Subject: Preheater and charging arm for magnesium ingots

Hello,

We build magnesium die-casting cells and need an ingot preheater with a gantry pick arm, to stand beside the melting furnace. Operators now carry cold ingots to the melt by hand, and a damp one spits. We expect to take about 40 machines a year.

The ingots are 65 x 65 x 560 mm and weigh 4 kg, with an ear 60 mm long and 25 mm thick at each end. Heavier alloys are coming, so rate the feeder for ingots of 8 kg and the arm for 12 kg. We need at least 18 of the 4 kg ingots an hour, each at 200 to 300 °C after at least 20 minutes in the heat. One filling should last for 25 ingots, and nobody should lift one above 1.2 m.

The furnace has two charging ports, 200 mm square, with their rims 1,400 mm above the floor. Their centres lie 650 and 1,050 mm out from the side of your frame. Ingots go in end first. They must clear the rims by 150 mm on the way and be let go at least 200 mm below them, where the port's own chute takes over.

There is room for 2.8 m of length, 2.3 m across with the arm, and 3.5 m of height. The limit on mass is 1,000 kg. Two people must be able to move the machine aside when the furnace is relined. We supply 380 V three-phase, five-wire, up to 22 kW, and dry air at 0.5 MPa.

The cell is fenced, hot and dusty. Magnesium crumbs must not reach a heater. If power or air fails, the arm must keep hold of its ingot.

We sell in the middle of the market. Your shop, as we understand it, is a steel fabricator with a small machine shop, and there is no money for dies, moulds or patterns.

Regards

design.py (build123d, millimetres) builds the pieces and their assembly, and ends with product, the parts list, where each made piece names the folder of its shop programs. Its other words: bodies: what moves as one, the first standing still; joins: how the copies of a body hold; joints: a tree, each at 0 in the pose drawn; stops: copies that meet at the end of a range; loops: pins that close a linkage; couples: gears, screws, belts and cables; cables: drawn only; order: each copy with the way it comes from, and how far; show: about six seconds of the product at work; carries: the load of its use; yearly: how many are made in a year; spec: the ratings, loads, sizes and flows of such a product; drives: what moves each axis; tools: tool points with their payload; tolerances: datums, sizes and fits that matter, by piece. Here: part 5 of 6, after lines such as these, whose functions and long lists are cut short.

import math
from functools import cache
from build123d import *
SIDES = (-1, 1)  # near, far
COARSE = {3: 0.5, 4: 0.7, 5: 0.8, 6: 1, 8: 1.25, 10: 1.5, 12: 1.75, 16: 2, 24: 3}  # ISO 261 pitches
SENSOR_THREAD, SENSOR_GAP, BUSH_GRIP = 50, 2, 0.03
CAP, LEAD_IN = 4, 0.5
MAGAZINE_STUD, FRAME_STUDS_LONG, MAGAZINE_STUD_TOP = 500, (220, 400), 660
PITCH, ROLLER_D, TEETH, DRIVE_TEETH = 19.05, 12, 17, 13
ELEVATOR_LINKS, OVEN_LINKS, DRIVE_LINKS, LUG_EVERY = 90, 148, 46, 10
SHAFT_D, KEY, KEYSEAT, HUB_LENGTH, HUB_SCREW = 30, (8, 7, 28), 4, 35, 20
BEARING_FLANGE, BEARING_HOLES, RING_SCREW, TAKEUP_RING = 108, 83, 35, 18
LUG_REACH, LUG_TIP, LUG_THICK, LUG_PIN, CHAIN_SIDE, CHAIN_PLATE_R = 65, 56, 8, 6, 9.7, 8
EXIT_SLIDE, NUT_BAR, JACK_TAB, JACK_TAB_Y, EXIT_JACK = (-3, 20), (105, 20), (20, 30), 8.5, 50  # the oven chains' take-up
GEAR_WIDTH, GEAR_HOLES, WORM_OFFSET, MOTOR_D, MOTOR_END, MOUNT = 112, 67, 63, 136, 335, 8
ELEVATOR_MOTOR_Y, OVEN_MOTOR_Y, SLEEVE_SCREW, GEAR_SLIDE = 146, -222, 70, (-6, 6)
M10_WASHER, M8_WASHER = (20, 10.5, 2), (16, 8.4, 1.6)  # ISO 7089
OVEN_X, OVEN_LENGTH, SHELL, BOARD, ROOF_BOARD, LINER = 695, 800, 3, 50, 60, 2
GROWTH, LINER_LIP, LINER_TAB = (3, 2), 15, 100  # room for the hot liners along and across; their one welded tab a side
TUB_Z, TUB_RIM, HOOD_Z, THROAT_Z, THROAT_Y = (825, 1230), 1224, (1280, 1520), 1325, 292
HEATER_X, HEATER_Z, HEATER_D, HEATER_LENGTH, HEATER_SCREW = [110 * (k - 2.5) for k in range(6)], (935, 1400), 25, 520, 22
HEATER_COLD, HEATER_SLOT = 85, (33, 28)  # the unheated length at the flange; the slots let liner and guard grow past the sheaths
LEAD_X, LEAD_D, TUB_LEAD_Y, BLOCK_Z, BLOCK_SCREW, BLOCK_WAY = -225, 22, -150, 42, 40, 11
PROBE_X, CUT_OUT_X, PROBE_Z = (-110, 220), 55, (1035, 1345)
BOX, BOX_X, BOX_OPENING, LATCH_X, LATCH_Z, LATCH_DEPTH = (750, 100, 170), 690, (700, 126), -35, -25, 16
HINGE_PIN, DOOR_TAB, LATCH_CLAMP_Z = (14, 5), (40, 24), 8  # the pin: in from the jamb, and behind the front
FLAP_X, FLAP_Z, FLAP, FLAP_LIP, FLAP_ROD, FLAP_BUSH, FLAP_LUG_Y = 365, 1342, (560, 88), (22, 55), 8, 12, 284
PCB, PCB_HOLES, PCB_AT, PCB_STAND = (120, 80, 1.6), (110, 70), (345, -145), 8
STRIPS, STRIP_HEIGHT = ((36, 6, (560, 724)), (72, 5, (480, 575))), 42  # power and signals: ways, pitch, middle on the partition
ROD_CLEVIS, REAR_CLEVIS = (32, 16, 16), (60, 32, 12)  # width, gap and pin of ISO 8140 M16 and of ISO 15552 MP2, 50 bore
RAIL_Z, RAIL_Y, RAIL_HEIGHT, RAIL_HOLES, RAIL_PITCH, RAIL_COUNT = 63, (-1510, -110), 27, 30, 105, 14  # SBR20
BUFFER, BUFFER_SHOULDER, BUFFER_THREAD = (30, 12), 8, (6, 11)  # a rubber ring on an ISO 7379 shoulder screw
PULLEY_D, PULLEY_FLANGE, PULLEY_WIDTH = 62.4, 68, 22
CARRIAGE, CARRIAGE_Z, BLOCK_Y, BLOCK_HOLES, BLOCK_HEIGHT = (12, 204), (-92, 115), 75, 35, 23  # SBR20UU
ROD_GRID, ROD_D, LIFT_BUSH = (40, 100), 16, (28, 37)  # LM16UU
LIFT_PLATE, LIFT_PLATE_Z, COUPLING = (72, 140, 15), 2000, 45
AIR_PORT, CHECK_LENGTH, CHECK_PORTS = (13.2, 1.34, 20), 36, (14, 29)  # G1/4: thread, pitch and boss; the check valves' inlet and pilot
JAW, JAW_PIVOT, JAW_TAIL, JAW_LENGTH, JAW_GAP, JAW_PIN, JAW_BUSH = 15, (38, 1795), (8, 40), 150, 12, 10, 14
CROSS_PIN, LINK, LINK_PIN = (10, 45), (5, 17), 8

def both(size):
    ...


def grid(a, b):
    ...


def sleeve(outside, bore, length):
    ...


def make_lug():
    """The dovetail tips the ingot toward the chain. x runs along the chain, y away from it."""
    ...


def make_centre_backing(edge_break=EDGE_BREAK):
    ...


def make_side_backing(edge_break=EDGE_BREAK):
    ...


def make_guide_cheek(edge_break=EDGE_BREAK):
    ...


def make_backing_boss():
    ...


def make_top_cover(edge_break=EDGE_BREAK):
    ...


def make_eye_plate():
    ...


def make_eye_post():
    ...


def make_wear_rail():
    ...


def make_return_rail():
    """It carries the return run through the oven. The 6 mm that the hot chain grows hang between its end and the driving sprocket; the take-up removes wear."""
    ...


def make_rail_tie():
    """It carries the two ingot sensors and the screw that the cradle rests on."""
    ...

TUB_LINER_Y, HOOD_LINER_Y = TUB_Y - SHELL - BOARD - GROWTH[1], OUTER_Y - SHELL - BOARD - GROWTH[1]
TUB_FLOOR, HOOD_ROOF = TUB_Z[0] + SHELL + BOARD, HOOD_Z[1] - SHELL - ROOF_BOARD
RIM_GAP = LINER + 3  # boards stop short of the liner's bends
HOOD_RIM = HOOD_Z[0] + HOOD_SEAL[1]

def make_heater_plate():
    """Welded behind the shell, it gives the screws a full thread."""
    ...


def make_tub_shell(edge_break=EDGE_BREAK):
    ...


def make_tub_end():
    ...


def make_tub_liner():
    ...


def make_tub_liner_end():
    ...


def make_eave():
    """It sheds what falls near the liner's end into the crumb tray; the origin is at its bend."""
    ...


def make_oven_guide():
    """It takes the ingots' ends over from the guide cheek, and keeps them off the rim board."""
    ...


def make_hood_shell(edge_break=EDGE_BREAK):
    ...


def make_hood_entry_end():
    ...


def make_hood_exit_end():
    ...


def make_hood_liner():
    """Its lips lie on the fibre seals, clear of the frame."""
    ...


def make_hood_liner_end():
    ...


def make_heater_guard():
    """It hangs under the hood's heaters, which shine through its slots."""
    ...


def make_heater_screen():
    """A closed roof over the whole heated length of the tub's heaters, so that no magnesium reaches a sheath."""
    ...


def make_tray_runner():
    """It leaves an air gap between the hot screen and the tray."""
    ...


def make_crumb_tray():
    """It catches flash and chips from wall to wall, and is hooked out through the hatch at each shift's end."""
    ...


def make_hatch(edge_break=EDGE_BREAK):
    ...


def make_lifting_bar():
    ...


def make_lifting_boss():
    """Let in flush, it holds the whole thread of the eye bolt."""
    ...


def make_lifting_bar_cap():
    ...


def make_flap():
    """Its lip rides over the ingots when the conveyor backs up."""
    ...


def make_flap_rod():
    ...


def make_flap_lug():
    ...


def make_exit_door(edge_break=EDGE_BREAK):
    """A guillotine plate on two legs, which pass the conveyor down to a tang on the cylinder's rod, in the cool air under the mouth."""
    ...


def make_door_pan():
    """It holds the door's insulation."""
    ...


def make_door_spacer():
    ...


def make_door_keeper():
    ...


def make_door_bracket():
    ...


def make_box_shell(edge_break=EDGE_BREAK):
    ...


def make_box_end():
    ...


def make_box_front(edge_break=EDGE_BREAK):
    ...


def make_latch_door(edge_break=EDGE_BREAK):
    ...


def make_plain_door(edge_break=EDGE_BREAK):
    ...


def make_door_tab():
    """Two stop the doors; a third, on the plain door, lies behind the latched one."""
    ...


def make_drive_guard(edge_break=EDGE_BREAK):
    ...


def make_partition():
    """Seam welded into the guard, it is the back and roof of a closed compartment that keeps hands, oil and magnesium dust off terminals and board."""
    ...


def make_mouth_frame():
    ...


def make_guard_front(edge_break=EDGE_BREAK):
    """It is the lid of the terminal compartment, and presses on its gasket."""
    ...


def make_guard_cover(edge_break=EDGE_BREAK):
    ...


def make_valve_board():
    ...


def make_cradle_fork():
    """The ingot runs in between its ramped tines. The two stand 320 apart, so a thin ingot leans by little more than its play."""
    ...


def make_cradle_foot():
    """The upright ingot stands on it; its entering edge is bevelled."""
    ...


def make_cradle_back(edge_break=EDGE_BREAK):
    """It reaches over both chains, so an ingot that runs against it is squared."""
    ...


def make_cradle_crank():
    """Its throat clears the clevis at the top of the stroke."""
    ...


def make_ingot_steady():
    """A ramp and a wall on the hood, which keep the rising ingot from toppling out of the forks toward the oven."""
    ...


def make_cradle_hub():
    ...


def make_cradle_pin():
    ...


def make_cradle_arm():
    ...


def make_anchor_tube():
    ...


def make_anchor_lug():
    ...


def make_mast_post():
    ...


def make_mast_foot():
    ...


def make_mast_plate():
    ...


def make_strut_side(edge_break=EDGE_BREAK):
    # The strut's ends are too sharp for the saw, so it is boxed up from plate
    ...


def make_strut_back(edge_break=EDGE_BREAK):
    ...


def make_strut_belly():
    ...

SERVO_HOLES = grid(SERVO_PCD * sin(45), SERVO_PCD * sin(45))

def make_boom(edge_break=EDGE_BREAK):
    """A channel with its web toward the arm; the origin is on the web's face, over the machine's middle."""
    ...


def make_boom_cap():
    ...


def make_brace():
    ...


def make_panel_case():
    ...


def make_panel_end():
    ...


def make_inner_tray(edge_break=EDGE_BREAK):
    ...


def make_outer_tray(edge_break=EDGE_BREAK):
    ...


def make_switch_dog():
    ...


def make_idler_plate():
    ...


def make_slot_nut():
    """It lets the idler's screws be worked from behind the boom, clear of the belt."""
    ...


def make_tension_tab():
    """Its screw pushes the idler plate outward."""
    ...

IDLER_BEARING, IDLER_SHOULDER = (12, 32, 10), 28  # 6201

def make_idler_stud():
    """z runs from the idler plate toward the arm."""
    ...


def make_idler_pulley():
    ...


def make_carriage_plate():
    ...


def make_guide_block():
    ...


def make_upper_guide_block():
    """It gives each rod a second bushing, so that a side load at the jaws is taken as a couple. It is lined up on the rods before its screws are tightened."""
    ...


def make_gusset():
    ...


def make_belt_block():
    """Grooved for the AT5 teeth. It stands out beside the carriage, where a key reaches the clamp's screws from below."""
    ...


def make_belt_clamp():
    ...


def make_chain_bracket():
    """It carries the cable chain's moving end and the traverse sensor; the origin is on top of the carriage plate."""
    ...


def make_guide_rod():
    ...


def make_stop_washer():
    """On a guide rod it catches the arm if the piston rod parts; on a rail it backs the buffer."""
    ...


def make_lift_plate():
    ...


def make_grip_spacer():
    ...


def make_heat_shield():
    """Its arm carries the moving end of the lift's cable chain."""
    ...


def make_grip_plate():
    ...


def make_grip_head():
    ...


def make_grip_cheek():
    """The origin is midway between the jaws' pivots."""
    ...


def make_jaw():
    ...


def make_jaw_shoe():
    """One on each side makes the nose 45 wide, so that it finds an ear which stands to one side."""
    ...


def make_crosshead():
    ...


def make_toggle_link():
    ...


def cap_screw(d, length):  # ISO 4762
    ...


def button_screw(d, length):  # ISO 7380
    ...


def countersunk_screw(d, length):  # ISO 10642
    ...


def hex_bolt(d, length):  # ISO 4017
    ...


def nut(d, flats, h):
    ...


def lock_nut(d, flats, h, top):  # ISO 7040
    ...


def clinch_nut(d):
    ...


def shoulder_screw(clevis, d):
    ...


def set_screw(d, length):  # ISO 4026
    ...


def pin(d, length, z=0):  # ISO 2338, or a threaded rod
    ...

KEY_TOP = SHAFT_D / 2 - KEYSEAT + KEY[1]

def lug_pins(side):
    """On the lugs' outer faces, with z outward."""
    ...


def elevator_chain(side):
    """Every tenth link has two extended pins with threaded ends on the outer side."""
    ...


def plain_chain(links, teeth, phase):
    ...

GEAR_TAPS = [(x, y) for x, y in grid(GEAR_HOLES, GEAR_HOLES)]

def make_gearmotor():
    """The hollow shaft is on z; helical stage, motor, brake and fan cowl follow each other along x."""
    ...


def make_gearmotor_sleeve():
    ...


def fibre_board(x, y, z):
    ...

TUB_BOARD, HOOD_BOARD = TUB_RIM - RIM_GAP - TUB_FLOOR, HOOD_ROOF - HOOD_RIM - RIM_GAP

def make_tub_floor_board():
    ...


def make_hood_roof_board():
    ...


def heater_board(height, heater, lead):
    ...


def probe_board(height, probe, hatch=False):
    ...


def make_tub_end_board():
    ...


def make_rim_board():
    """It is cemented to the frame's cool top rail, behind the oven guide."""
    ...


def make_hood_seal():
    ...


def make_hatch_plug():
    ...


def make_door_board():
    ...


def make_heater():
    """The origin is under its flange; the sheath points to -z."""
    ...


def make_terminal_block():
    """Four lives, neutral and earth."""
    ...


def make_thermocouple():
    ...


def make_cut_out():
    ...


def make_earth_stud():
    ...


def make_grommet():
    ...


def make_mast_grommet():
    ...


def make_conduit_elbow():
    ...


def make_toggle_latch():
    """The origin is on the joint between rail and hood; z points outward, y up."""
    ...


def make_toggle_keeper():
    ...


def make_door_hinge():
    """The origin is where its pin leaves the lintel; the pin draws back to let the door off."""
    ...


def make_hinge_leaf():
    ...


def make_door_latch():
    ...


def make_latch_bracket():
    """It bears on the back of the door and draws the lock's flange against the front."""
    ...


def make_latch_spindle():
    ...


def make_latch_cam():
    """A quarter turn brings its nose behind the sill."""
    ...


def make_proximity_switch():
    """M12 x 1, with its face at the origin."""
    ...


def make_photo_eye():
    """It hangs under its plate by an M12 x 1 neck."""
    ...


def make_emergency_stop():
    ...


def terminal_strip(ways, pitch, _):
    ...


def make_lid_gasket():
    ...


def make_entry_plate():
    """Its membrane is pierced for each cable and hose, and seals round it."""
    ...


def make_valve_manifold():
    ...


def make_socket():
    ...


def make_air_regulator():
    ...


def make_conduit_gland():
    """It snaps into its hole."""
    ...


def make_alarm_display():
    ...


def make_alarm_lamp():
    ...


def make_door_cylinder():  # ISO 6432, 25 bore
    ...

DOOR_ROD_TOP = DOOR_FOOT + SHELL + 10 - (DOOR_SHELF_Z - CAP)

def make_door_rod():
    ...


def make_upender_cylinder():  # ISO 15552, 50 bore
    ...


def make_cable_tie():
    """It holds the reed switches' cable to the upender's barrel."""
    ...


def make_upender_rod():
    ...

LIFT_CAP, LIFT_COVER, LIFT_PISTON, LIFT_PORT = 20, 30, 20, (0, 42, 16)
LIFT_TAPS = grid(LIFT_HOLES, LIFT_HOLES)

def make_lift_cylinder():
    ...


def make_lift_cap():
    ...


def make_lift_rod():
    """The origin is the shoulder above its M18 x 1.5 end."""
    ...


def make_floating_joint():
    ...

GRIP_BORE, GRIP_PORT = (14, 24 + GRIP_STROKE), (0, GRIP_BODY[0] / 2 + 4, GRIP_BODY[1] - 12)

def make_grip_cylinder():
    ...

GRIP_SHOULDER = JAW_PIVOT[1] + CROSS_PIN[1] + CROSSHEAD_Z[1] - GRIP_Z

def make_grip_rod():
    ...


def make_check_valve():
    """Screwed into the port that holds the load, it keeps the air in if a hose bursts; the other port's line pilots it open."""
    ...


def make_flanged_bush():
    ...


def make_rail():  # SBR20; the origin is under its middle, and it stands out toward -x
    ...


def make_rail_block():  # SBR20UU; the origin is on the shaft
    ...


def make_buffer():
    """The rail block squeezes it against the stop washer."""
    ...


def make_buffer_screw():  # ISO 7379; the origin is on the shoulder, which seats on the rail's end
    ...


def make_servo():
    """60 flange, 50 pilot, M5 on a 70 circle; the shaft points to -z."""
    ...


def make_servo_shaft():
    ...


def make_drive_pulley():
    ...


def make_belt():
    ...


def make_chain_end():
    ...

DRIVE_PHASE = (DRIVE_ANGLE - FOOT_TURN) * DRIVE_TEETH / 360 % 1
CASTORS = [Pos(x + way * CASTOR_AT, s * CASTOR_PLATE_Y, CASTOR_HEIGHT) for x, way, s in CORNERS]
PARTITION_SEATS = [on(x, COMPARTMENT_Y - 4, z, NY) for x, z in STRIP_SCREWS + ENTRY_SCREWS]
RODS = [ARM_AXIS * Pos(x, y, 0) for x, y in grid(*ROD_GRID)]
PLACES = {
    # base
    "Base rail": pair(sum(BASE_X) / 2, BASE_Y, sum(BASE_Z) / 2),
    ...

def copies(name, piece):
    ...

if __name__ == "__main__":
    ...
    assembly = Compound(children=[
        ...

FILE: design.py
        *copies("Gearmotor", make_gearmotor()),  # Gearmotor
        *copies("Gearmotor sleeve", make_gearmotor_sleeve()),  # Gearmotor sleeve
        *copies("Gearmotor washer", sleeve(*M8_WASHER)),  # Gearmotor washer
        *copies("Gearmotor bolt", cap_screw(8, 20)),  # Gearmotor bolt
        *copies("Near elevator chain", elevator_chain(-1)),  # Near elevator chain
        *copies("Far elevator chain", elevator_chain(1)),  # Far elevator chain
        *copies("Lug", make_lug()),  # Lug
        *copies("Lug nut", lock_nut(6, 10, 5.2, 7)),  # Lug nut
        *copies("Oven chain", plain_chain(OVEN_LINKS, TEETH, 0)),  # Oven chain
        *copies("Drive chain", plain_chain(DRIVE_LINKS, DRIVE_TEETH, DRIVE_PHASE)),  # Drive chain
        *copies("Wear rail", make_wear_rail()),  # Wear rail
        *copies("Return rail", make_return_rail()),  # Return rail
        *copies("Rail tie", make_rail_tie()),  # Rail tie
        *copies("Centre backing", make_centre_backing()),  # Centre backing
        *copies("Side backing", make_side_backing()),  # Side backing
        *copies("Guide cheek", make_guide_cheek()),  # Guide cheek
        *copies("Backing boss", make_backing_boss()),  # Backing boss
        *copies("Backing bolt", cap_screw(8, 30)),  # Backing bolt
        *copies("Top cover", make_top_cover()),  # Top cover
        *copies("Cover screw", button_screw(5, 8)),  # Cover screw
        *copies("Eye post", make_eye_post()),  # Eye post
        *copies("Eye plate", make_eye_plate()),  # Eye plate
        *copies("Eye plate screw", cap_screw(5, 50)),  # Eye plate screw
        *copies("Eye plate nut", nut(5, 8, 4.7)),  # Eye plate nut
        *copies("Photo eye", make_photo_eye()),  # Photo eye
        *copies("Proximity switch", make_proximity_switch()),  # Proximity switch
        *copies("Sensor nut", nut(12, 18, 6)),  # Sensor nut
        *copies("Tub shell", make_tub_shell()),  # Tub shell
        *copies("Tub end", make_tub_end()),  # Tub end
        *copies("Tub floor board", make_tub_floor_board()),  # Tub floor board
        *copies("Tub heater board", heater_board(TUB_BOARD, HEATER_Z[0] - TUB_FLOOR, (0, HEATER_Z[0] - TUB_FLOOR + 14))),  # Tub heater board
        *copies("Tub probe board", probe_board(TUB_BOARD, PROBE_Z[0] - TUB_FLOOR, hatch=True)),  # Tub probe board
        *copies("Tub end board", make_tub_end_board()),  # Tub end board
        *copies("Tub liner", make_tub_liner()),  # Tub liner
        *copies("Tub liner end", make_tub_liner_end()),  # Tub liner end
        *copies("Eave", make_eave()),  # Eave
        *copies("Oven guide", make_oven_guide()),  # Oven guide
        *copies("Heater screen", make_heater_screen()),  # Heater screen
        *copies("Tray runner", make_tray_runner()),  # Tray runner
        *copies("Crumb tray", make_crumb_tray()),  # Crumb tray
        *copies("Hatch", make_hatch()),  # Hatch
        *copies("Hatch plug", make_hatch_plug()),  # Hatch plug
        *copies("Hatch screw", button_screw(5, 8)),  # Hatch screw
        *copies("Hatch nut", clinch_nut(5)),  # Hatch nut
        *copies("Rim board", make_rim_board()),  # Rim board
        *copies("Hood seal", make_hood_seal()),  # Hood seal
        *copies("Hood shell", make_hood_shell()),  # Hood shell
        *copies("Hood entry end", make_hood_entry_end()),  # Hood entry end
        *copies("Hood exit end", make_hood_exit_end()),  # Hood exit end
        *copies("Hood roof board", make_hood_roof_board()),  # Hood roof board
        *copies("Hood heater board", heater_board(HOOD_BOARD, HEATER_Z[1] - HOOD_RIM - RIM_GAP, (HEATER_Z[1] - HOOD_RIM - BLOCK_Z - 14, HOOD_BOARD))),  # Hood heater board
        *copies("Hood probe board", probe_board(HOOD_BOARD, PROBE_Z[1] - HOOD_RIM - RIM_GAP)),  # Hood probe board
        *copies("Hood end board", fibre_board((0, BOARD), both(2 * (HOOD_LINER_Y + GROWTH[1])), (0, HOOD_ROOF - THROAT_Z - RIM_GAP))),  # Hood end board
        *copies("Hood liner", make_hood_liner()),  # Hood liner
        *copies("Hood liner end", make_hood_liner_end()),  # Hood liner end
        *copies("Heater plate", make_heater_plate()),  # Heater plate
        *copies("Heater guard", make_heater_guard()),  # Heater guard
        *copies("Lifting bar", make_lifting_bar()),  # Lifting bar
        *copies("Lifting boss", make_lifting_boss()),  # Lifting boss
        *copies("Lifting bar cap", make_lifting_bar_cap()),  # Lifting bar cap
        *copies("Flap", make_flap()),  # Flap
        *copies("Flap rod", make_flap_rod()),  # Flap rod
        *copies("Flap lug", make_flap_lug()),  # Flap lug
        *copies("Flap bush", sleeve(FLAP_BUSH + BUSH_GRIP, FLAP_ROD + 0.6, CAP)),  # Flap bush
        *copies("Exit door", make_exit_door()),  # Exit door
        *copies("Door pan", make_door_pan()),  # Door pan
        *copies("Door board", make_door_board()),  # Door board
        *copies("Door spacer", make_door_spacer()),  # Door spacer
        *copies("Door keeper", make_door_keeper()),  # Door keeper
        *copies("Door bracket", make_door_bracket()),  # Door bracket
        *copies("Door cylinder", make_door_cylinder()),  # Door cylinder
        *copies("Door rod", make_door_rod()),  # Door rod
        *copies("Nose nut", nut(22, 27, 8)),  # Nose nut
        *copies("Door rod nut", nut(10, 16, 5)),  # Door rod nut
        *copies("Toggle latch", make_toggle_latch()),  # Toggle latch
        *copies("Toggle keeper", make_toggle_keeper()),  # Toggle keeper
        *copies("Conduit elbow", make_conduit_elbow()),  # Conduit elbow
        *copies("Thermocouple", make_thermocouple()),  # Thermocouple
        *copies("Box shell", make_box_shell()),  # Box shell
        *copies("Box end", make_box_end()),  # Box end
        *copies("Box front", make_box_front()),  # Box front
        *copies("Latch door", make_latch_door()),  # Latch door
        *copies("Plain door", make_plain_door()),  # Plain door
        *copies("Door hinge", make_door_hinge()),  # Door hinge
        *copies("Hinge leaf", make_hinge_leaf()),  # Hinge leaf
        *copies("Door tab", make_door_tab()),  # Door tab
        *copies("Door latch", make_door_latch()),  # Door latch
        *copies("Latch bracket", make_latch_bracket()),  # Latch bracket
        *copies("Latch screw", button_screw(5, 8)),  # Latch screw
        *copies("Latch spindle", make_latch_spindle()),  # Latch spindle
        *copies("Latch cam", make_latch_cam()),  # Latch cam
        *copies("Cam screw", button_screw(5, 8)),  # Cam screw
        *copies("Heater", make_heater()),  # Heater
        *copies("Heater screw", cap_screw(5, 16)),  # Heater screw
        *copies("Terminal block", make_terminal_block()),  # Terminal block
        *copies("Terminal block screw", cap_screw(4, 16)),  # Terminal block screw
        *copies("Cut-out", make_cut_out()),  # Cut-out
        *copies("Grommet", make_grommet()),  # Grommet
        *copies("Drive guard", make_drive_guard()),  # Drive guard
        *copies("Partition", make_partition()),  # Partition
        *copies("Mouth frame", make_mouth_frame()),  # Mouth frame
        *copies("Lid gasket", make_lid_gasket()),  # Lid gasket
        *copies("Guard front", make_guard_front()),  # Guard front
        *copies("Guard screw", button_screw(5, 8)),  # Guard screw
        *copies("Guard cover", make_guard_cover()),  # Guard cover
        *copies("Guard cover screw", button_screw(4, 6)),  # Guard cover screw
        *copies("Guard nut", clinch_nut(4)),  # Guard nut
        *copies("Board standoff", sleeve(4.2, 3, PCB_STAND)),  # Board standoff
        *copies("Valve board", make_valve_board()),  # Valve board
        *copies("Board screw", cap_screw(3, 8)),  # Board screw
        *copies("Terminal strip", terminal_strip(*STRIPS[0])),  # Terminal strip
        *copies("Signal strip", terminal_strip(*STRIPS[1])),  # Signal strip
        *copies("Entry plate", make_entry_plate()),  # Entry plate
        *copies("Valve manifold", make_valve_manifold()),  # Valve manifold
        *copies("Supply socket", make_socket()),  # Supply socket
        *copies("Signal socket", make_socket()),  # Signal socket
        *copies("Air regulator", make_air_regulator()),  # Air regulator
        *copies("Fitting screw", button_screw(4, 8)),  # Fitting screw
        *copies("Conduit gland", make_conduit_gland()),  # Conduit gland
        *copies("Earth stud", make_earth_stud()),  # Earth stud
        *copies("Earth nut", nut(5, 8, 4.7)),  # Earth nut
        *copies("Emergency stop", make_emergency_stop()),  # Emergency stop
        *copies("Stop screw", cap_screw(5, 10)),  # Stop screw
        *copies("Cradle arm", make_cradle_arm()),  # Cradle arm
        *copies("Cradle pin", make_cradle_pin()),  # Cradle pin
        *copies("Cradle pin screw", set_screw(6, 10)),  # Cradle pin screw
        *copies("Cradle hub", make_cradle_hub()),  # Cradle hub
        *copies("Cradle bush", make_flanged_bush()),  # Cradle bush
        *copies("Cradle crank", make_cradle_crank()),  # Cradle crank
        *copies("Cradle fork", make_cradle_fork()),  # Cradle fork
        *copies("Cradle foot", make_cradle_foot()),  # Cradle foot
        *copies("Cradle back", make_cradle_back()),  # Cradle back
        *copies("Rest screw", hex_bolt(8, 25)),  # Rest screw
        *copies("Rest nut", nut(8, 13, 6.8)),  # Rest nut
        *copies("Ingot steady", make_ingot_steady()),  # Ingot steady
        *copies("Steady screw", button_screw(5, 8)),  # Steady screw
        *copies("Steady nut", clinch_nut(5)),  # Steady nut
        *copies("Anchor tube", make_anchor_tube()),  # Anchor tube
        *copies("Anchor lug", make_anchor_lug()),  # Anchor lug
        *copies("Upender cylinder", make_upender_cylinder()),  # Upender cylinder
        *copies("Upender rod", make_upender_rod()),  # Upender rod
        *copies("Cable tie", make_cable_tie()),  # Cable tie
        *copies("Clevis bolt", shoulder_screw(ROD_CLEVIS, 12)),  # Clevis bolt
        *copies("Clevis nut", lock_nut(12, 18, 10.8, 14.2)),  # Clevis nut
        *copies("Anchor bolt", shoulder_screw(REAR_CLEVIS, 10)),  # Anchor bolt
        *copies("Anchor nut", lock_nut(10, 16, 8.4, 11.4)),  # Anchor nut
        *copies("Mast post", make_mast_post()),  # Mast post
        *copies("Mast foot", make_mast_foot()),  # Mast foot
        *copies("Mast plate", make_mast_plate()),  # Mast plate
        *copies("Mast bolt", cap_screw(12, 35)),  # Mast bolt
        *copies("Strut side", make_strut_side()),  # Strut side
        *copies("Strut back", make_strut_back()),  # Strut back
        *copies("Strut belly", make_strut_belly()),  # Strut belly
        *copies("Boom", make_boom()),  # Boom
        *copies("Boom cap", make_boom_cap()),  # Boom cap
        *copies("Brace", make_brace()),  # Brace
        *copies("Panel case", make_panel_case()),  # Panel case
        *copies("Panel end", make_panel_end()),  # Panel end
        *copies("Mast grommet", make_mast_grommet()),  # Mast grommet
        *copies("Alarm display", make_alarm_display()),  # Alarm display
        *copies("Alarm lamp", make_alarm_lamp()),  # Alarm lamp
        *copies("Display screw", cap_screw(3, 8)),  # Display screw
        *copies("Display nut", clinch_nut(3)),  # Display nut
        *copies("Switch dog", make_switch_dog()),  # Switch dog
        *copies("Rail", make_rail()),  # Rail
        *copies("Rail screw", cap_screw(5, 12)),  # Rail screw
        *copies("Buffer", make_buffer()),  # Buffer
        *copies("Buffer screw", make_buffer_screw()),  # Buffer screw
        *copies("Servo", make_servo()),  # Servo
        *copies("Servo shaft", make_servo_shaft()),  # Servo shaft
        *copies("Servo screw", cap_screw(5, 16)),  # Servo screw
        *copies("Drive pulley", make_drive_pulley()),  # Drive pulley
        *copies("Pulley screw", set_screw(5, 8)),  # Pulley screw
        *copies("Idler plate", make_idler_plate()),  # Idler plate
        *copies("Idler plate screw", cap_screw(6, 25)),  # Idler plate screw
        *copies("Slot nut", make_slot_nut()),  # Slot nut
        *copies("Tension tab", make_tension_tab()),  # Tension tab
        *copies("Tension screw", hex_bolt(6, 35)),  # Tension screw
        *copies("Idler stud", make_idler_stud()),  # Idler stud
        *copies("Idler stud screw", cap_screw(10, 20)),  # Idler stud screw
        *copies("Idler inner ring", sleeve(18.4, IDLER_BEARING[0], IDLER_BEARING[2])),  # Idler inner ring
        *copies("Idler outer ring", sleeve(IDLER_BEARING[1], 18.6, IDLER_BEARING[2])),  # Idler outer ring
        *copies("Idler pulley", make_idler_pulley()),  # Idler pulley
        *copies("Idler washer", sleeve(17, 6.4, 2)),  # Idler washer
        *copies("Idler screw", button_screw(6, 12)),  # Idler screw
        *copies("Belt", make_belt()),  # Belt
        *copies("Inner tray", make_inner_tray()),  # Inner tray
        *copies("Outer tray", make_outer_tray()),  # Outer tray
        *copies("Tray screw", button_screw(5, 8)),  # Tray screw
        *copies("Chain end", make_chain_end()),  # Chain end
        *copies("Chain end screw", button_screw(4, 12)),  # Chain end screw
        *copies("Chain end nut", nut(4, 7, 3.2)),  # Chain end nut
        *copies("Carriage plate", make_carriage_plate()),  # Carriage plate
        *copies("Rail block", make_rail_block()),  # Rail block
        *copies("Rail block screw", countersunk_screw(6, 20)),  # Rail block screw
        *copies("Guide block", make_guide_block()),  # Guide block
        *copies("Upper guide block", make_upper_guide_block()),  # Upper guide block
        *copies("Guide block screw", cap_screw(6, 20)),  # Guide block screw
        *copies("Gusset", make_gusset()),  # Gusset
        *copies("Gusset side screw", cap_screw(5, 16)),  # Gusset side screw
        *copies("Gusset back screw", cap_screw(4, 20)),  # Gusset back screw
        *copies("Belt block", make_belt_block()),  # Belt block
        *copies("Belt block screw", cap_screw(5, 55)),  # Belt block screw
        *copies("Belt clamp", make_belt_clamp()),  # Belt clamp
        *copies("Belt clamp screw", cap_screw(4, 20)),  # Belt clamp screw
        *copies("Chain bracket", make_chain_bracket()),  # Chain bracket
        *copies("Chain bracket screw", cap_screw(5, 12)),  # Chain bracket screw
        *copies("Lift bushing", sleeve(LIFT_BUSH[0], ROD_D + 0.04, LIFT_BUSH[1])),  # Lift bushing
        *copies("Check valve", make_check_valve()),  # Check valve
        *copies("Lift cylinder", make_lift_cylinder()),  # Lift cylinder
        *copies("Lift cylinder cap", make_lift_cap()),  # Lift cylinder cap
        *copies("Lift cylinder screw", cap_screw(5, 55)),  # Lift cylinder screw
        *copies("Lift rod", make_lift_rod()),  # Lift rod
        *copies("Floating joint", make_floating_joint()),  # Floating joint
        *copies("Guide rod", make_guide_rod()),  # Guide rod
        *copies("Stop washer", make_stop_washer()),  # Stop washer
        *copies("Stop washer screw", cap_screw(8, 20)),  # Stop washer screw
        *copies("Lift plate", make_lift_plate()),  # Lift plate
        *copies("Guide rod screw", cap_screw(8, 30)),  # Guide rod screw
        *copies("Grip spacer", make_grip_spacer()),  # Grip spacer
        *copies("Heat shield", make_heat_shield()),  # Heat shield
        *copies("Grip plate", make_grip_plate()),  # Grip plate
        *copies("Grip cylinder", make_grip_cylinder()),  # Grip cylinder
        *copies("Grip rod", make_grip_rod()),  # Grip rod
        *copies("Grip screw", cap_screw(6, 120)),  # Grip screw
        *copies("Grip head", make_grip_head()),  # Grip head
        *copies("Grip cheek", make_grip_cheek()),  # Grip cheek
        *copies("Cheek screw", cap_screw(5, 25)),  # Cheek screw
        *copies("Jaw", make_jaw()),  # Jaw
        *copies("Jaw shoe", make_jaw_shoe()),  # Jaw shoe
        *copies("Shoe pin", pin(LINK_PIN, 3 * JAW)),  # Shoe pin
        *copies("Jaw bush", sleeve(JAW_BUSH + BUSH_GRIP, JAW_PIN + 0.05, 26)),  # Jaw bush
        *copies("Jaw pin", pin(JAW_PIN, 45)),  # Jaw pin
        *copies("Crosshead", make_crosshead()),  # Crosshead
        *copies("Toggle link", make_toggle_link()),  # Toggle link
        *copies("Link pin", pin(LINK_PIN, 26)),  # Link pin
    ])


# ---------------------------------------------------------------- the product

S235, DC01, STAINLESS, ALUMINIUM, C45, SHAFTING = "mild steel S235", "steel DC01", "stainless steel 304", "aluminium 6061-T6", "steel C45", "hardened shaft steel"
GREY, YELLOW, BLUE, BLUE_GREY, BLACK = "#a9bab8 paint", "#e0a00c paint", "#4f8fb0 paint", "#a5bfce paint", "#202628 plastic"
BRIGHT, OILED, BLACKENED, SATIN_BLACK, CHROME, ZINC = "stainless steel", "steel", "blackened steel", "#1d2326 paint", "chrome", "zinc steel"
CASTOR = "heavy-duty swivel castor 100 x 40 with brake, polyurethane tread, 450 kg"
UCF, UCT = "flange ball bearing unit UCF206", "take-up ball bearing unit UCT206"
GEARMOTOR = "worm geared motor 380 V 0.55 kW with brake, adjustable torque limiter and thermal protector, 1:200, hollow shaft 30"
SERVO_UNIT = "servo motor 220 V 400 W with encoder, brake and 1:10 planetary gearbox"
DOOR_RAM, TILT_RAM = "air cylinder ISO 6432 25 x 100, FKM seals, with reed switches", "air cylinder ISO 15552 50 x 100 with MP2 and ISO 8140 clevises and reed switches"
LIFT_RAM, GRIP_RAM = "round air cylinder 50 x 500, cushioned, with three reed switches", "compact air cylinder 63 x 25, FKM seals, rod end M8, with high-temperature reed switches"
HINGE, LATCH = "concealed spring-pin hinge, weld-on", "flush panel lock with key, quarter turn"
DISPLAY = "text alarm display 24 V 5 W with lamp and buzzer"


def made(material, finish, *names):
    return {name: {"folder": name.lower().replace(" ", "_").replace("-", "_"), "material": material, "finish": finish} for name in names}


def standard(name, finish=ZINC):
    return {"bought": name, "finish": finish}


def unit(name, material, finish, **more):
    return {"bought": name, "material": material, "finish": finish, **more}


def insulation(where, grams):  # 320 kg a cubic metre
    return unit(f"ceramic fibre insulation board 1260 C, cut to size: {where}", "ceramic", "#eeeae0 plastic", grams=grams)


def thread(d, start, end, pitch=None, male=False):
    return {"male": male, "d": d, "pitch": pitch or COARSE[d], "from": start, "to": end}


def air_port(at):
    return [thread(AIR_PORT[0], at, (at[0], at[1] - 9, at[2]), AIR_PORT[1])]


def spot(place, x=0, y=0, z=0):
    return tuple(round(v, 3) for v in (place * Pos(x, y, z)).position)


def pin_threads(side):
    return [thread(LUG_PIN, spot(pin, z=-2), spot(pin, z=8), male=True) for pin in lug_pins(side)]


RING_THREAD = [thread(6, (0, 15, RING_SCREW), (0, 22, RING_SCREW))]
PIECES = {
    **made(S235, GREY, "Base rail", "Base cross tube", "Base cap", "Pocket", "Pocket cap", "Stud cap", "Stud pad", "Castor plate", "Tall stand post",
           "Short stand post", "Stand rail", "Stand sleeve", "Stand cross rail", "Ramp side", "Ramp cap", "Ramp cross tube", "Ramp guide", "Eye boss",
           "Sensor tab", "Front post", "Rear post", "Second post", "Lower leg", "Upper leg", "Bottom rail", "Mid rail", "Top rail", "Frame cap", "Exit bar",
           "Cross rail", "Guard rail", "Stud rail", "Frame sleeve", "Stud lug", "Mast seat", "Jack block", "Take-up guide", "Head plate", "Exit plate",
           "Motor plate", "Torque plate", "Lower backing bar", "Upper backing bar", "Chain guide", "Eye plate", "Tub shell", "Tub end", "Hood shell",
           "Hood entry end", "Hood exit end", "Heater plate", "Lifting bar", "Lifting boss", "Lifting bar cap", "Door spacer", "Door keeper", "Door bracket",
           "Cradle arm", "Anchor tube", "Anchor lug", "Mast post", "Mast foot", "Mast plate", "Strut side", "Strut back", "Strut belly", "Boom", "Brace",
           "Panel case", "Panel end", "Switch dog", "Idler plate", "Tension tab", "Chain bracket", "Boom cap", "Motor rib", "Chain keeper", "Jack tab", "Hatch"),
    **made(STAINLESS, BRIGHT, "Slide strip", "Wear rail", "Return rail", "Rail tie", "Eye post", "Tub liner", "Tub liner end", "Hood liner", "Hood liner end",
           "Heater guard", "Flap", "Flap rod", "Flap lug", "Exit door", "Cradle hub", "Cradle crank", "Cradle fork", "Cradle foot", "Cradle back",
           "Grip spacer", "Heat shield", "Heater screen", "Tray runner", "Crumb tray", "Eave", "Oven guide", "Door pan", "Ingot steady"),
    **made(C45, OILED, "Head shaft", "Foot shaft", "Conveyor shaft", "Motor shaft", "Cradle pin", "Idler stud"),
    **made(S235, BLACKENED, "Lug", "Slot nut", "Belt clamp", "Stop washer", "Grip plate", "Grip head", "Grip cheek", "Nut bar"),
    **made(S235, YELLOW, "Centre backing", "Side backing", "Guide cheek", "Backing boss"),
    **made(DC01, YELLOW, "Top cover", "Box shell", "Box end", "Box front", "Latch door", "Plain door", "Door tab", "Drive guard", "Guard front", "Guard cover",
           "Partition", "Mouth frame"),
    **made("FR4", "green plastic", "Valve board"),
    **made(ALUMINIUM, SATIN_BLACK, "Idler pulley", "Carriage plate", "Guide block", "Upper guide block", "Gusset", "Belt block", "Lift plate"),
    **made(DC01, BLUE_GREY, "Inner tray", "Outer tray"),
    **made(SHAFTING, CHROME, "Guide rod"),
    **made(C45, BLACKENED, "Jaw", "Jaw shoe", "Crosshead", "Toggle link"),
    "Castor top": unit(CASTOR, "steel", ZINC),
    "Castor fork": unit(CASTOR, "steel", "#1f2c44 paint"),
    "Castor wheel": unit(CASTOR, "TPU", "#45403f plastic"),
    "Castor washer": standard("ISO7089 M8"),
    "Castor screw": standard("ISO4017 M8x16"),
    "Levelling foot": unit("levelling foot M16 x 200, 76 pad", "steel", BLACKENED, threads=[thread(16, (0, 0, 24), (0, 0, 225), male=True)]),
    "Foot nut": standard("ISO4032 M16", BLACKENED),
    "Magazine stud": standard(f"ROD M24x{MAGAZINE_STUD}", BLACKENED),
    "Front stud": standard(f"ROD M24x{FRAME_STUDS_LONG[0]}", BLACKENED),
    "Rear stud": standard(f"ROD M24x{FRAME_STUDS_LONG[1]}", BLACKENED),
    "Lower stud nut": standard("ISO4032 M24", BLACKENED),
    "Upper stud nut": standard("ISO4032 M24", BLACKENED),
    "Strip screw": standard("ISO10642 M6x16"),
    "Eye bolt": unit("lifting eye bolt DIN 580 M12", "steel", GREY, threads=[thread(12, (0, 0, 0), (0, 0, -20), male=True)]),
    "Key": unit("parallel key DIN 6885 A 8 x 7 x 28", "steel", OILED),
    "Sprocket": unit("sprocket 12B-1, 17 hardened teeth, bore 30 with keyway", "steel", OILED, threads=[thread(8, (0, KEY_TOP, HUB_SCREW), (0, 35, HUB_SCREW))]),
    "Drive sprocket": unit("sprocket 12B-1, 13 hardened teeth, bore 30 with keyway", "steel", OILED, threads=[thread(8, (0, KEY_TOP, HUB_SCREW), (0, 28, HUB_SCREW))]),
    "Hub screw": standard("ISO4026 M8x10"),
    "Idler sprocket": unit("idler sprocket 12B-1, 17 teeth, graphite bronze bush 30", "steel", BLACKENED),
    "Collar": unit("shaft collar DIN 705 A30", "steel", BLACKENED, threads=[thread(8, (0, 15, 0), (0, 22.5, 0))]),
    "Collar screw": standard("ISO4026 M8x8"),
    "Flange bearing": unit(UCF, "cast iron", GREY),
    "Flange bearing ring": unit(UCF, "steel", OILED, threads=RING_THREAD),
    "Bearing washer": standard("ISO7089 M10", BLACKENED),
    "Bearing bolt": standard("ISO4762 M10x25", BLACKENED),
    "Exit bearing bolt": standard("ISO4762 M10x35", BLACKENED),
    "Exit jack screw": standard(f"ISO4017 M8x{EXIT_JACK}"),
    "Exit jack nut": standard("ISO4032 M8"),
    "Take-up bearing": unit(UCT, "cast iron", GREY),
    "Take-up bearing ring": unit(UCT, "steel", OILED, threads=RING_THREAD),
    "Ring screw": standard("ISO4026 M6x6"),
    "Jack screw": standard("ISO4017 M16x160"),
    "Jack nut": standard("ISO4032 M16"),
    "Gearmotor": unit(GEARMOTOR, "aluminium", BLUE, grams=21000, threads=[thread(8, (x, y, s * GEAR_WIDTH / 2), (x, y, s * (GEAR_WIDTH / 2 - 18))) for x, y in GEAR_TAPS for s in SIDES]),
    "Gearmotor sleeve": unit(GEARMOTOR, "steel", OILED, threads=[thread(6, (0, -15, SLEEVE_SCREW), (0, -22.5, SLEEVE_SCREW))]),
    "Gearmotor washer": standard("ISO7089 M8", BLACKENED),
    "Gearmotor bolt": standard("ISO4762 M8x20", BLACKENED),
    "Near elevator chain": unit("roller chain 12B-1, 90 links, extended M6 pins left", "steel", ZINC, threads=pin_threads(-1)),
    "Far elevator chain": unit("roller chain 12B-1, 90 links, extended M6 pins right", "steel", ZINC, threads=pin_threads(1)),
    "Lug nut": standard("ISO7040 M6"),
    "Oven chain": unit("roller chain 12B-1, stainless, 148 links", "stainless steel 304", BRIGHT),
    "Drive chain": unit("roller chain 12B-1, 46 links", "steel", OILED),
    "Backing bolt": standard("ISO4762 M8x30", BLACKENED),
    "Cover screw": standard("ISO7380 M5x8"),
    "Eye plate screw": standard("ISO4762 M5x50", BLACKENED),
    "Eye plate nut": standard("ISO4032 M5"),
    "Photo eye": unit("photoelectric sensor 24 V PNP", "PBT-GF30", "#e8801a plastic", threads=[thread(12, (0, 0, 0), (0, 0, 12), 1, True)]),
    "Proximity switch": unit("inductive proximity sensor M12, 4 mm on all metals, to 180 C, 24 V PNP", "brass", ZINC, grams=30, threads=[thread(12, (0, 0, 0), (0, 0, SENSOR_THREAD), 1, True)]),
    "Sensor nut": standard("ISO4035 M12x1"),
    "Tub floor board": insulation("tub floor", 7400),
    "Tub heater board": insulation("tub heater", 4200),
    "Tub probe board": insulation("tub probe", 4000),
    "Tub end board": insulation("tub end", 2600),
    "Rim board": insulation("rim", 115),
    "Hood seal": insulation("hood seal", 165),
    "Hatch plug": insulation("hatch plug", 220),
    "Door board": insulation("door", 210),
    "Hood roof board": insulation("hood roof", 10400),
    "Hood heater board": insulation("hood heater", 1850),
    "Hood probe board": insulation("hood probe", 2000),
    "Hood end board": insulation("hood end", 1200),
    "Flap bush": unit("graphite bronze bush 8 x 12 x 4", "bronze", "bronze"),
    "Hatch screw": standard("ISO7380 M5x8"),
    "Hatch nut": standard("CLINCH M5"),
    "Door cylinder": unit(DOOR_RAM, "aluminium", ZINC, threads=[thread(22, (0, 0, 0), (0, 0, 18), 1.5, True)]),
    "Door rod": unit(DOOR_RAM, "steel", CHROME, threads=[thread(10, (0, 0, DOOR_ROD_TOP - 22), (0, 0, DOOR_ROD_TOP), 1.25, True)]),
    "Nose nut": unit("cylinder nose nut M22 x 1.5", "steel", ZINC, threads=[thread(22, (0, 0, 0), (0, 0, 8), 1.5)]),
    "Door rod nut": standard("ISO4035 M10x1.25"),
    "Toggle latch": unit("weld-on toggle latch with keeper", "stainless steel 304", BRIGHT),
    "Toggle keeper": unit("weld-on toggle latch with keeper", "stainless steel 304", BRIGHT),
    "Conduit elbow": unit("conduit elbow M20 x 1 with 6-pole plug, 400 V 16 A", "aluminium", BLACK, threads=[thread(20, (0, 0, 0), (0, 0, -8), 1, True)]),
    "Thermocouple": unit("thermocouple type K with plug, M12 x 1 gland", "stainless steel 304", BRIGHT, threads=[thread(12, (0, 0, 0), (0, 0, -8), 1, True)]),
    "Door hinge": unit(HINGE, "steel", YELLOW),
    "Hinge leaf": unit(HINGE, "steel", YELLOW),
    "Door latch": unit(LATCH, "stainless steel 304", BRIGHT, threads=[thread(5, (0, LATCH_DEPTH, LATCH_CLAMP_Z), (0, LATCH_DEPTH - 10, LATCH_CLAMP_Z))]),
    "Latch bracket": unit("U clamp bracket for a flush panel lock", "steel", ZINC),
    "Latch screw": standard("ISO7380 M5x8"),
    "Latch spindle": unit(LATCH, "stainless steel 304", BRIGHT, threads=[thread(5, (0, 0, 3), (0, 0, -7))]),
    "Latch cam": unit("cranked cam 47 with 8 square hole", "steel", ZINC),
    "Cam screw": standard("ISO7380 M5x8"),
    "Heater": unit(f"sheathed flange heater 220 V 1500 W, first {HEATER_COLD} mm unheated", "stainless steel 304", BRIGHT, grams=1100),
    "Heater screw": standard("ISO4762 M5x16", BLACKENED),
    "Terminal block": unit("ceramic terminal block, 6 ways, 400 V 32 A", "ceramic", "white plastic", grams=90),
    "Terminal block screw": standard("ISO4762 M4x16", BLACKENED),
    "Cut-out": unit("thermal cut-out 350 C in its case with plug, 24 V 2 A, reset by hand, M12 x 1", "stainless steel 304", BRIGHT, grams=160, threads=[thread(12, (0, 0, 0), (0, 0, -8), 1, True)]),
    "Grommet": unit("steatite lead-through grommet 22", "ceramic", "white plastic"),
    "Guard screw": standard("ISO7380 M5x8"),
    "Guard cover screw": standard("ISO7380 M4x6"),
    "Guard nut": standard("CLINCH M4"),
    "Board standoff": standard("STANDOFF M3x8"),
    "Board screw": standard("ISO4762 M3x8"),
    "Terminal strip": unit("terminal strip on DIN rail, 36 ways, 500 V 32 A", "PA6", "grey plastic"),
    "Signal strip": unit("terminal strip on DIN rail, 72 ways, 8 of them type K", "PA6", "grey plastic"),
    "Entry plate": unit("cable entry plate IP65, 21 ways", "PA6", "grey plastic"),
    "Lid gasket": unit("self-adhesive EPDM foam gasket 12 x 4", "rubber EPDM", "black rubber", grams=10),
    "Valve manifold": unit("manifold of three 5/2 and one 5/3 solenoid valves 24 V 3 W, with throttles, silencers and pilot check valves", "aluminium", BLACK, grams=1400),
    "Supply socket": unit("heavy-duty socket size 16B, coded, 32 poles, 500 V 16 A", "aluminium", "grey paint", grams=330),
    "Signal socket": unit("heavy-duty socket size 16B, 72 poles, 8 of them type K", "aluminium", "grey paint", grams=330),
    "Air regulator": unit("filter regulator G1/4 with gauge and dump valve 24 V 2 W", "aluminium", BLACK, grams=480),
    "Fitting screw": standard("ISO7380 M4x8"),
    "Conduit gland": unit("snap-in conduit gland 40 with sealing insert", "PA6", BLACK),

    "Earth stud": unit("earth stud M5 with ring lug and serrated lock washer", "brass", "brass", threads=[thread(5, (0, 0, 0), (0, 0, -10), male=True)]),
    "Earth nut": standard("ISO4032 M5"),
    "Emergency stop": unit("emergency stop button in its case, two channels, 24 V", "PC", "#c0281e plastic", grams=150),
    "Stop screw": standard("ISO4762 M5x10", BLACKENED),
    "Cradle pin screw": standard("ISO4026 M6x10"),
    "Cradle bush": unit("graphite bronze flanged bush 20 x 25 x 25", "bronze", "bronze"),
    "Upender cylinder": unit(TILT_RAM, "aluminium", "#9dbccb paint"),
    "Upender rod": unit(TILT_RAM, "steel", CHROME),
    "Cable tie": unit("cable tie 4.8 x 300, heat stabilised", "PA6", BLACK),
    "Clevis bolt": unit("shoulder screw DIN 9841 16 x 32, M12", "steel", BLACKENED, threads=[thread(12, (0, 0, -ROD_CLEVIS[0]), (0, 0, -ROD_CLEVIS[0] - 18), male=True)]),
    "Clevis nut": standard("ISO7040 M12"),
    "Anchor bolt": unit("shoulder screw ISO 7379 12 x 60, M10", "steel", BLACKENED, threads=[thread(10, (0, 0, -REAR_CLEVIS[0]), (0, 0, -REAR_CLEVIS[0] - 16), male=True)]),
    "Anchor nut": standard("ISO7040 M10"),
    "Rest screw": standard("ISO4017 M8x25"),
    "Rest nut": standard("ISO4032 M8"),
    "Steady screw": standard("ISO7380 M5x8"),
    "Steady nut": standard("CLINCH M5"),
    "Mast bolt": standard("ISO4762 M12x35", BLACKENED),
    "Mast grommet": unit("rubber grommet 8 x 14 x 5", "rubber NR", "black rubber"),
    "Alarm display": unit(DISPLAY, "ABS", "#30363a plastic", grams=300),
    "Alarm lamp": unit(DISPLAY, "PC", "#e8e4d4 plastic"),
    "Display screw": standard("ISO4762 M3x8"),
    "Display nut": standard("CLINCH M3"),
    "Rail": unit("supported round rail SBR20 x 1400, drilled at 105", "steel", ZINC, grams=4600, threads=[thread(6, (-RAIL_HEIGHT, y, 0), (-RAIL_HEIGHT, y - s * 14, 0)) for y, s in zip(both(RAIL_Y[1] - RAIL_Y[0]), SIDES)]),
    "Rail screw": standard("ISO4762 M5x12", BLACKENED),
    "Buffer": unit("rubber ring buffer 30 x 12, bore 8, 70 Shore A", "rubber NR", "black rubber"),
    "Buffer screw": unit("shoulder screw ISO 7379 8 x 16, M6", "steel", BLACKENED, threads=[thread(BUFFER_THREAD[0], (0, 0, 0), (0, 0, -BUFFER_THREAD[1]), male=True)]),
    "Servo": unit(SERVO_UNIT, "aluminium", BLACK, grams=3000, threads=[thread(5, (x, y, 0), (x, y, 12)) for x, y in SERVO_HOLES]),
    "Servo shaft": unit(SERVO_UNIT, "steel", OILED),
    "Servo screw": standard("ISO4762 M5x16", BLACKENED),
    "Drive pulley": unit("toothed pulley AT5, 40 teeth, bore 14 with keyway", "aluminium", "#5a5f58 paint", threads=[thread(5, (0, 9, PULLEY_WIDTH + 5.5), (0, 17, PULLEY_WIDTH + 5.5))]),
    "Pulley screw": standard("ISO4026 M5x8"),
    "Idler plate screw": standard("ISO4762 M6x25", BLACKENED),
    "Tension screw": standard("ISO4017 M6x35"),
    "Idler stud screw": standard("ISO4762 M10x20", BLACKENED),
    "Idler inner ring": standard("BEARING 6201"),
    "Idler outer ring": standard("BEARING 6201"),
    "Idler washer": unit("washer DIN 7349 6.4 x 17", "steel", ZINC),
    "Idler screw": standard("ISO7380 M6x12"),
    "Belt": unit("endless toothed belt 16 AT5 x 3130 with steel cords", "TPU", "black rubber"),
    "Tray screw": standard("ISO7380 M5x8"),
    "Chain end": unit("cable chain end bracket 28", "PA6", BLACK),
    "Chain end screw": standard("ISO7380 M4x12"),
    "Chain end nut": standard("ISO4032 M4"),
    "Rail block": unit("open linear ball bushing block SBR20UU", "aluminium", ZINC, threads=[thread(6, (-BLOCK_HEIGHT, y, z), (12 - BLOCK_HEIGHT, y, z)) for y, z in grid(BLOCK_HOLES, BLOCK_HOLES)]),
    "Rail block screw": standard("ISO10642 M6x20", BLACKENED),
    "Guide block screw": standard("ISO4762 M6x20", BLACKENED),
    "Gusset side screw": standard("ISO4762 M5x16", BLACKENED),
    "Gusset back screw": standard("ISO4762 M4x20", BLACKENED),
    "Belt block screw": standard("ISO4762 M5x55", BLACKENED),
    "Belt clamp screw": standard("ISO4762 M4x20", BLACKENED),
    "Chain bracket screw": standard("ISO4762 M5x12", BLACKENED),
    "Lift bushing": unit("linear ball bushing LM16UU", "steel", ZINC, grams=70),
    "Check valve": unit("pilot-operated check valve G1/4, FKM seals", "brass", ZINC, grams=60, threads=[thread(AIR_PORT[0], (0, 0, 0), (0, 0, -8), AIR_PORT[1], True)]),
    "Lift cylinder": unit(LIFT_RAM, "aluminium", "#c3cbc8 paint", threads=[thread(5, (x, y, 0), (x, y, 13)) for x, y in LIFT_TAPS] + air_port(LIFT_PORT)),
    "Lift cylinder cap": unit(LIFT_RAM, "aluminium", BLACK),
    "Lift cylinder screw": standard("ISO4762 M5x55", BLACKENED),
    "Lift rod": unit(LIFT_RAM, "steel", CHROME, threads=[thread(18, (0, 0, 0), (0, 0, -18), 1.5, True)]),
    "Floating joint": unit("floating joint M18 x 1.5 to M12", "steel", CHROME, threads=[thread(18, (0, 0, COUPLING), (0, 0, COUPLING - 20), 1.5), thread(12, (0, 0, 0), (0, 0, -14), male=True)]),
    "Stop washer screw": standard("ISO4762 M8x20", BLACKENED),
    "Guide rod screw": standard("ISO4762 M8x30", BLACKENED),
    "Grip cylinder": unit(GRIP_RAM, "aluminium", "#d5d8d2 paint", threads=air_port(GRIP_PORT)),
    "Grip rod": unit(GRIP_RAM, "steel", CHROME, threads=[thread(8, (0, 0, GRIP_SHOULDER), (0, 0, GRIP_SHOULDER - 14), male=True)]),
    "Grip screw": standard("ISO4762 M6x120", BLACKENED),
    "Cheek screw": standard("ISO4762 M5x25", BLACKENED),
    "Jaw bush": unit("graphite bronze bush 10 x 14 x 26", "bronze", "bronze"),
    "Jaw pin": standard("ISO2338 10x45"),
    "Link pin": standard("ISO2338 8x26"),
    "Shoe pin": standard("ISO2338 8x45"),
}


def every(*names):
    return [f"{name}-{k}" for name in names for k in range(1, len(PLACES[name]) + 1)]


def some(name, *numbers):
    return [f"{name}-{k}" for k in numbers]


def place_of(copy):
    name, number = copy.rsplit("-", 1)
    return PLACES[name][int(number) - 1]


def listed(*items):
    """Copies, from names of pieces and lists of copies."""
    return [copy for item in items for copy in (every(item) if isinstance(item, str) else item)]


def onto(hosts, *guests, how="weld"):
    """Each guest is joined to the nearest of the hosts."""
    return [[min(listed(hosts), key=lambda host: (place_of(host).position - place_of(guest).position).length), guest, how] for guest in listed(*guests)]


def across(hosts, *guests):
    """Each guest is welded to all of the hosts."""
    return [[host, guest, "weld"] for guest in listed(*guests) for host in listed(hosts)]


def in_turn(hosts, guests, how="weld"):
    """The guests are shared out among the hosts in their order."""
    hosts, guests = listed(hosts), listed(guests)
    return [[hosts[k * len(hosts) // len(guests)], guest, how] for k, guest in enumerate(guests)]


CASTOR_NUMBERS, DECKS = range(1, len(CASTORS) + 1), ("tub", "hood")
GUARD_NUTS, PARTITION_NUTS = every("Guard nut")[:-len(PARTITION_SEATS)], every("Guard nut")[-len(PARTITION_SEATS):]
ROD_WASHERS, RAIL_WASHERS = every("Stop washer")[:len(RODS)], every("Stop washer")[len(RODS):]
BODIES = {
    "frame": ["Base rail-1"],
    "foot shaft": listed("Foot shaft", "Take-up bearing ring", some("Key", 3, 4, 5), some("Sprocket", 3, 4), ["Drive sprocket-1"], some("Hub screw", 3, 4, 7), some("Ring screw", 5, 6)),
    "head shaft": listed("Head shaft", "Collar", "Collar screw", *[some(name, 1, 2) for name in ("Key", "Sprocket", "Hub screw", "Flange bearing ring", "Ring screw")]),
    "motor shaft": ["Motor shaft-1", "Key-9", "Key-10", "Drive sprocket-2", "Hub screw-8", "Gearmotor sleeve-1", "Ring screw-7"],
    "conveyor shaft": listed("Conveyor shaft", some("Key", 6, 7, 8), some("Sprocket", 5, 6), some("Hub screw", 5, 6), some("Flange bearing ring", 3, 4), some("Ring screw", 3, 4, 8), ["Gearmotor sleeve-2"]),
    "near idler": ["Idler sprocket-1"],
    "far idler": ["Idler sprocket-2"],
    **{f"castor {k} {part}": [f"Castor {part}-{k}"] for k in CASTOR_NUMBERS for part in ("fork", "wheel")},
    **{name: copies for k, deck in enumerate(DECKS, 1) for name, copies in (
        (f"{deck} latch door", [f"Latch door-{k}", f"Door latch-{k}", f"Latch bracket-{k}", f"Latch screw-{k}"] + some("Hinge leaf", 4 * k - 3, 4 * k - 2)),
        (f"{deck} plain door", [f"Plain door-{k}", f"Door tab-{3 * k}"] + some("Hinge leaf", 4 * k - 1, 4 * k)),
        (f"{deck} cam", [f"Latch spindle-{k}", f"Latch cam-{k}", f"Cam screw-{k}"]))},
    "flap": every("Flap", "Flap rod"),
    "door": every("Exit door", "Door pan", "Door board", "Door rod", "Door rod nut"),
    "cradle": every("Cradle hub", "Cradle bush", "Cradle crank", "Cradle fork", "Cradle foot", "Cradle back"),
    "upender barrel": ["Upender cylinder-1", "Cable tie-1", "Anchor bolt-1", "Anchor nut-1"],
    "upender rod": ["Upender rod-1", "Clevis bolt-1", "Clevis nut-1"],
    "drive pulley": every("Servo shaft", "Drive pulley", "Pulley screw"),
    "idler pulley": every("Idler pulley", "Idler outer ring"),
    "carriage": listed("Carriage plate", "Rail block", "Rail block screw", "Guide block", "Upper guide block", "Guide block screw", "Gusset", "Gusset side screw", "Gusset back screw", "Belt block",
                       "Belt block screw", "Belt clamp", "Belt clamp screw", "Chain bracket", "Chain bracket screw", "Lift bushing", "Lift cylinder", "Lift cylinder cap",
                       "Lift cylinder screw", ["Proximity switch-3", "Sensor nut-3", "Sensor nut-8", "Check valve-1"], some("Chain end", 2, 4), some("Chain end screw", 3, 4, 7, 8), some("Chain end nut", 1, 2)),
    "arm": listed("Lift rod", "Floating joint", "Guide rod", ROD_WASHERS, "Stop washer screw", "Lift plate", "Guide rod screw", "Grip spacer", "Heat shield", "Grip plate",
                  "Grip cylinder", "Grip screw", "Grip head", "Grip cheek", "Cheek screw", "Jaw pin", ["Chain end-3", "Check valve-2"], some("Chain end screw", 5, 6), some("Chain end nut", 3, 4)),
    "grip rod": every("Grip rod", "Crosshead"),
    "near link": some("Toggle link", 1, 2) + some("Link pin", 1, 2),
    "far link": some("Toggle link", 3, 4) + some("Link pin", 3, 4),
    "near jaw": ["Jaw-1", "Jaw bush-1"] + some("Jaw shoe", 1, 2) + some("Shoe pin", 1, 2),
    "far jaw": ["Jaw-2", "Jaw bush-2"] + some("Jaw shoe", 3, 4) + some("Shoe pin", 3, 4),
}

# Steel is MIG welded; sheet of 2 mm and stainless are TIG welded. The liners are welded to the shells by their tabs only, and the chain rails at the exit end only, so that they can grow.
# Set screws, and all screws on the carriage and the arm, go in with threadlocker.
JOINS = [
    *across("Base rail", "Base cross tube"), *in_turn("Base rail", "Base cap"), *in_turn("Base rail", "Pocket"), *in_turn("Base rail", "Stud pad"),
    *in_turn("Base rail", "Castor plate"), *onto("Pocket", "Pocket cap", "Stud cap"),
    *in_turn("Stud cap", "Magazine stud"), *onto("Stud pad", "Front stud", "Rear stud"), *in_turn("Stand rail", "Stand sleeve"), *across("Stud rail", "Frame sleeve"),
    *onto("Stand rail", "Tall stand post", "Short stand post"), *across("Tall stand post", ["Stand cross rail-1"]), *across("Short stand post", ["Stand cross rail-2"]),
    *onto("Ramp side", "Tall stand post", "Short stand post", "Ramp cap", "Ramp guide", "Eye boss"), *across("Ramp side", "Ramp cross tube"), *onto("Ramp cross tube", "Sensor tab"),
    *onto("Bottom rail", "Front post", "Rear post", "Second post", "Lower leg", "Stud lug"), *onto("Mid rail", "Second post", "Rear post", "Lower leg", "Upper leg", ["Anchor tube-1"]),
    *onto("Top rail", "Front post", "Second post", "Upper leg", some("Frame cap", 1, 2)), *onto("Exit bar", "Upper leg", "Rear post", "Exit plate", "Cradle arm"),
    *onto("Mast seat", "Rear post", "Exit plate"), *onto("Front post", "Jack block", "Head plate", some("Take-up guide", 1, 3)),
    *onto("Second post", "Jack block", "Head plate", some("Take-up guide", 2, 4)),
    *across("Front post", ["Cross rail-1"]), *across("Bottom rail", ["Cross rail-2"]), *across("Mid rail", "Guard rail", some("Cross rail", 3, 4)),
    *across("Rear post", "Stud rail", ["Cross rail-5"]), *across("Mast seat", ["Cross rail-6"]), *across("Jack block", "Lower backing bar"), *across("Head plate", "Upper backing bar"),
    *across("Chain guide", "Lower backing bar", "Upper backing bar"), *across(["Guard rail-1", "Cross rail-3"], "Motor plate"), *across(["Cross rail-6"], "Torque plate"), *across("Anchor tube", "Anchor lug", ["Frame cap-5"]),
    *across("Chain keeper", "Lower backing bar", "Upper backing bar"), *across("Motor plate", "Motor rib"), *in_turn(["Guard rail-1", "Cross rail-3"], "Motor rib"), *in_turn("Exit plate", "Jack tab"),
    *across("Centre backing", some("Backing boss", 3, 4, 5, 6)), *in_turn("Side backing", some("Backing boss", 1, 2, 7, 8)), *onto("Side backing", "Guide cheek"),
    *across("Tub shell", "Tub end", "Tub liner", ["Cross rail-3", "Guard rail-2"]), *across("Tub liner", "Tub liner end", "Heater screen", "Oven guide"),
    *in_turn("Tub liner end", "Eave"), *across("Heater screen", "Tray runner"), *[[runner, "Crumb tray-1", "rests"] for runner in every("Tray runner")],
    *in_turn("Tub shell", "Hatch nut", "press"), *across(["Tub end-2"], "Wear rail", "Return rail", "Door bracket"), *across("Exit door", "Door pan"),
    *across("Wear rail", "Rail tie"), *in_turn(every("Tub shell", "Hood shell"), "Heater plate"), *in_turn("Lifting bar", "Lifting boss"), *in_turn("Hood exit end", "Steady nut", "press"),
    *across("Hood shell", "Hood entry end", "Hood exit end", "Hood liner", "Lifting bar", "Toggle keeper"), *in_turn("Lifting bar", "Lifting bar cap"),
    *across("Hood liner", "Hood liner end", "Heater guard"), *across(["Hood liner end-1"], "Flap lug"), *across("Flap", "Flap rod"), *in_turn("Flap lug", "Flap bush", "press"),
    *across("Hood exit end", "Door spacer"), *in_turn("Door spacer", "Door keeper"), *onto("Top rail", "Toggle latch"),
    *in_turn("Box shell", "Box end"), *in_turn("Box shell", "Box front"), *in_turn("Box front", "Door hinge"), *in_turn("Box front", some("Door tab", 1, 2, 4, 5)),
    *in_turn(["Latch door-1", "Plain door-1", "Latch door-2", "Plain door-2"], "Hinge leaf"), *in_turn("Plain door", some("Door tab", 3, 6)),
    *in_turn(["Box shell-1", "Box shell-2", "Tub shell-1"], "Grommet", "glue"), *in_turn("Top rail", "Rim board", "glue"), *in_turn("Top rail", "Hood seal", "glue"),
    *in_turn("Tub end", "Tub end board", "glue"), *in_turn(every("Hood entry end", "Hood exit end"), "Hood end board", "glue"),
    *onto("Tub shell", "Tub heater board", "Tub probe board", how="glue"), *onto("Hood shell", "Hood heater board", "Hood probe board", how="glue"),
    *in_turn("Hatch", "Hatch plug", "glue"),  # furnace cement, on cool steel only
    *across("Drive guard", "Partition", "Mouth frame"), *across("Partition", "Mouth frame"), *in_turn("Mouth frame", "Lid gasket", "glue"),
    *onto("Drive guard", "Board standoff", GUARD_NUTS, how="press"), *onto("Partition", PARTITION_NUTS, how="press"),
    *onto("Drive guard", some("Conduit gland", 1, 2, 3, 4), how="snap"), *onto("Partition", ["Conduit gland-5"], how="snap"),
    *across("Cradle hub", "Cradle crank", "Cradle back"), *across("Cradle back", "Cradle fork", "Cradle foot"),
    *onto("Cradle hub", "Cradle bush", how="press"), *onto("Upender cylinder", "Cable tie", how="tie"),
    *onto("Mast post", "Mast foot", "Mast plate", "Strut side", "Strut back", "Strut belly"), *onto("Mast foot", "Mast plate", "Strut side", "Strut back", "Strut belly", some("Frame cap", 3, 4)),
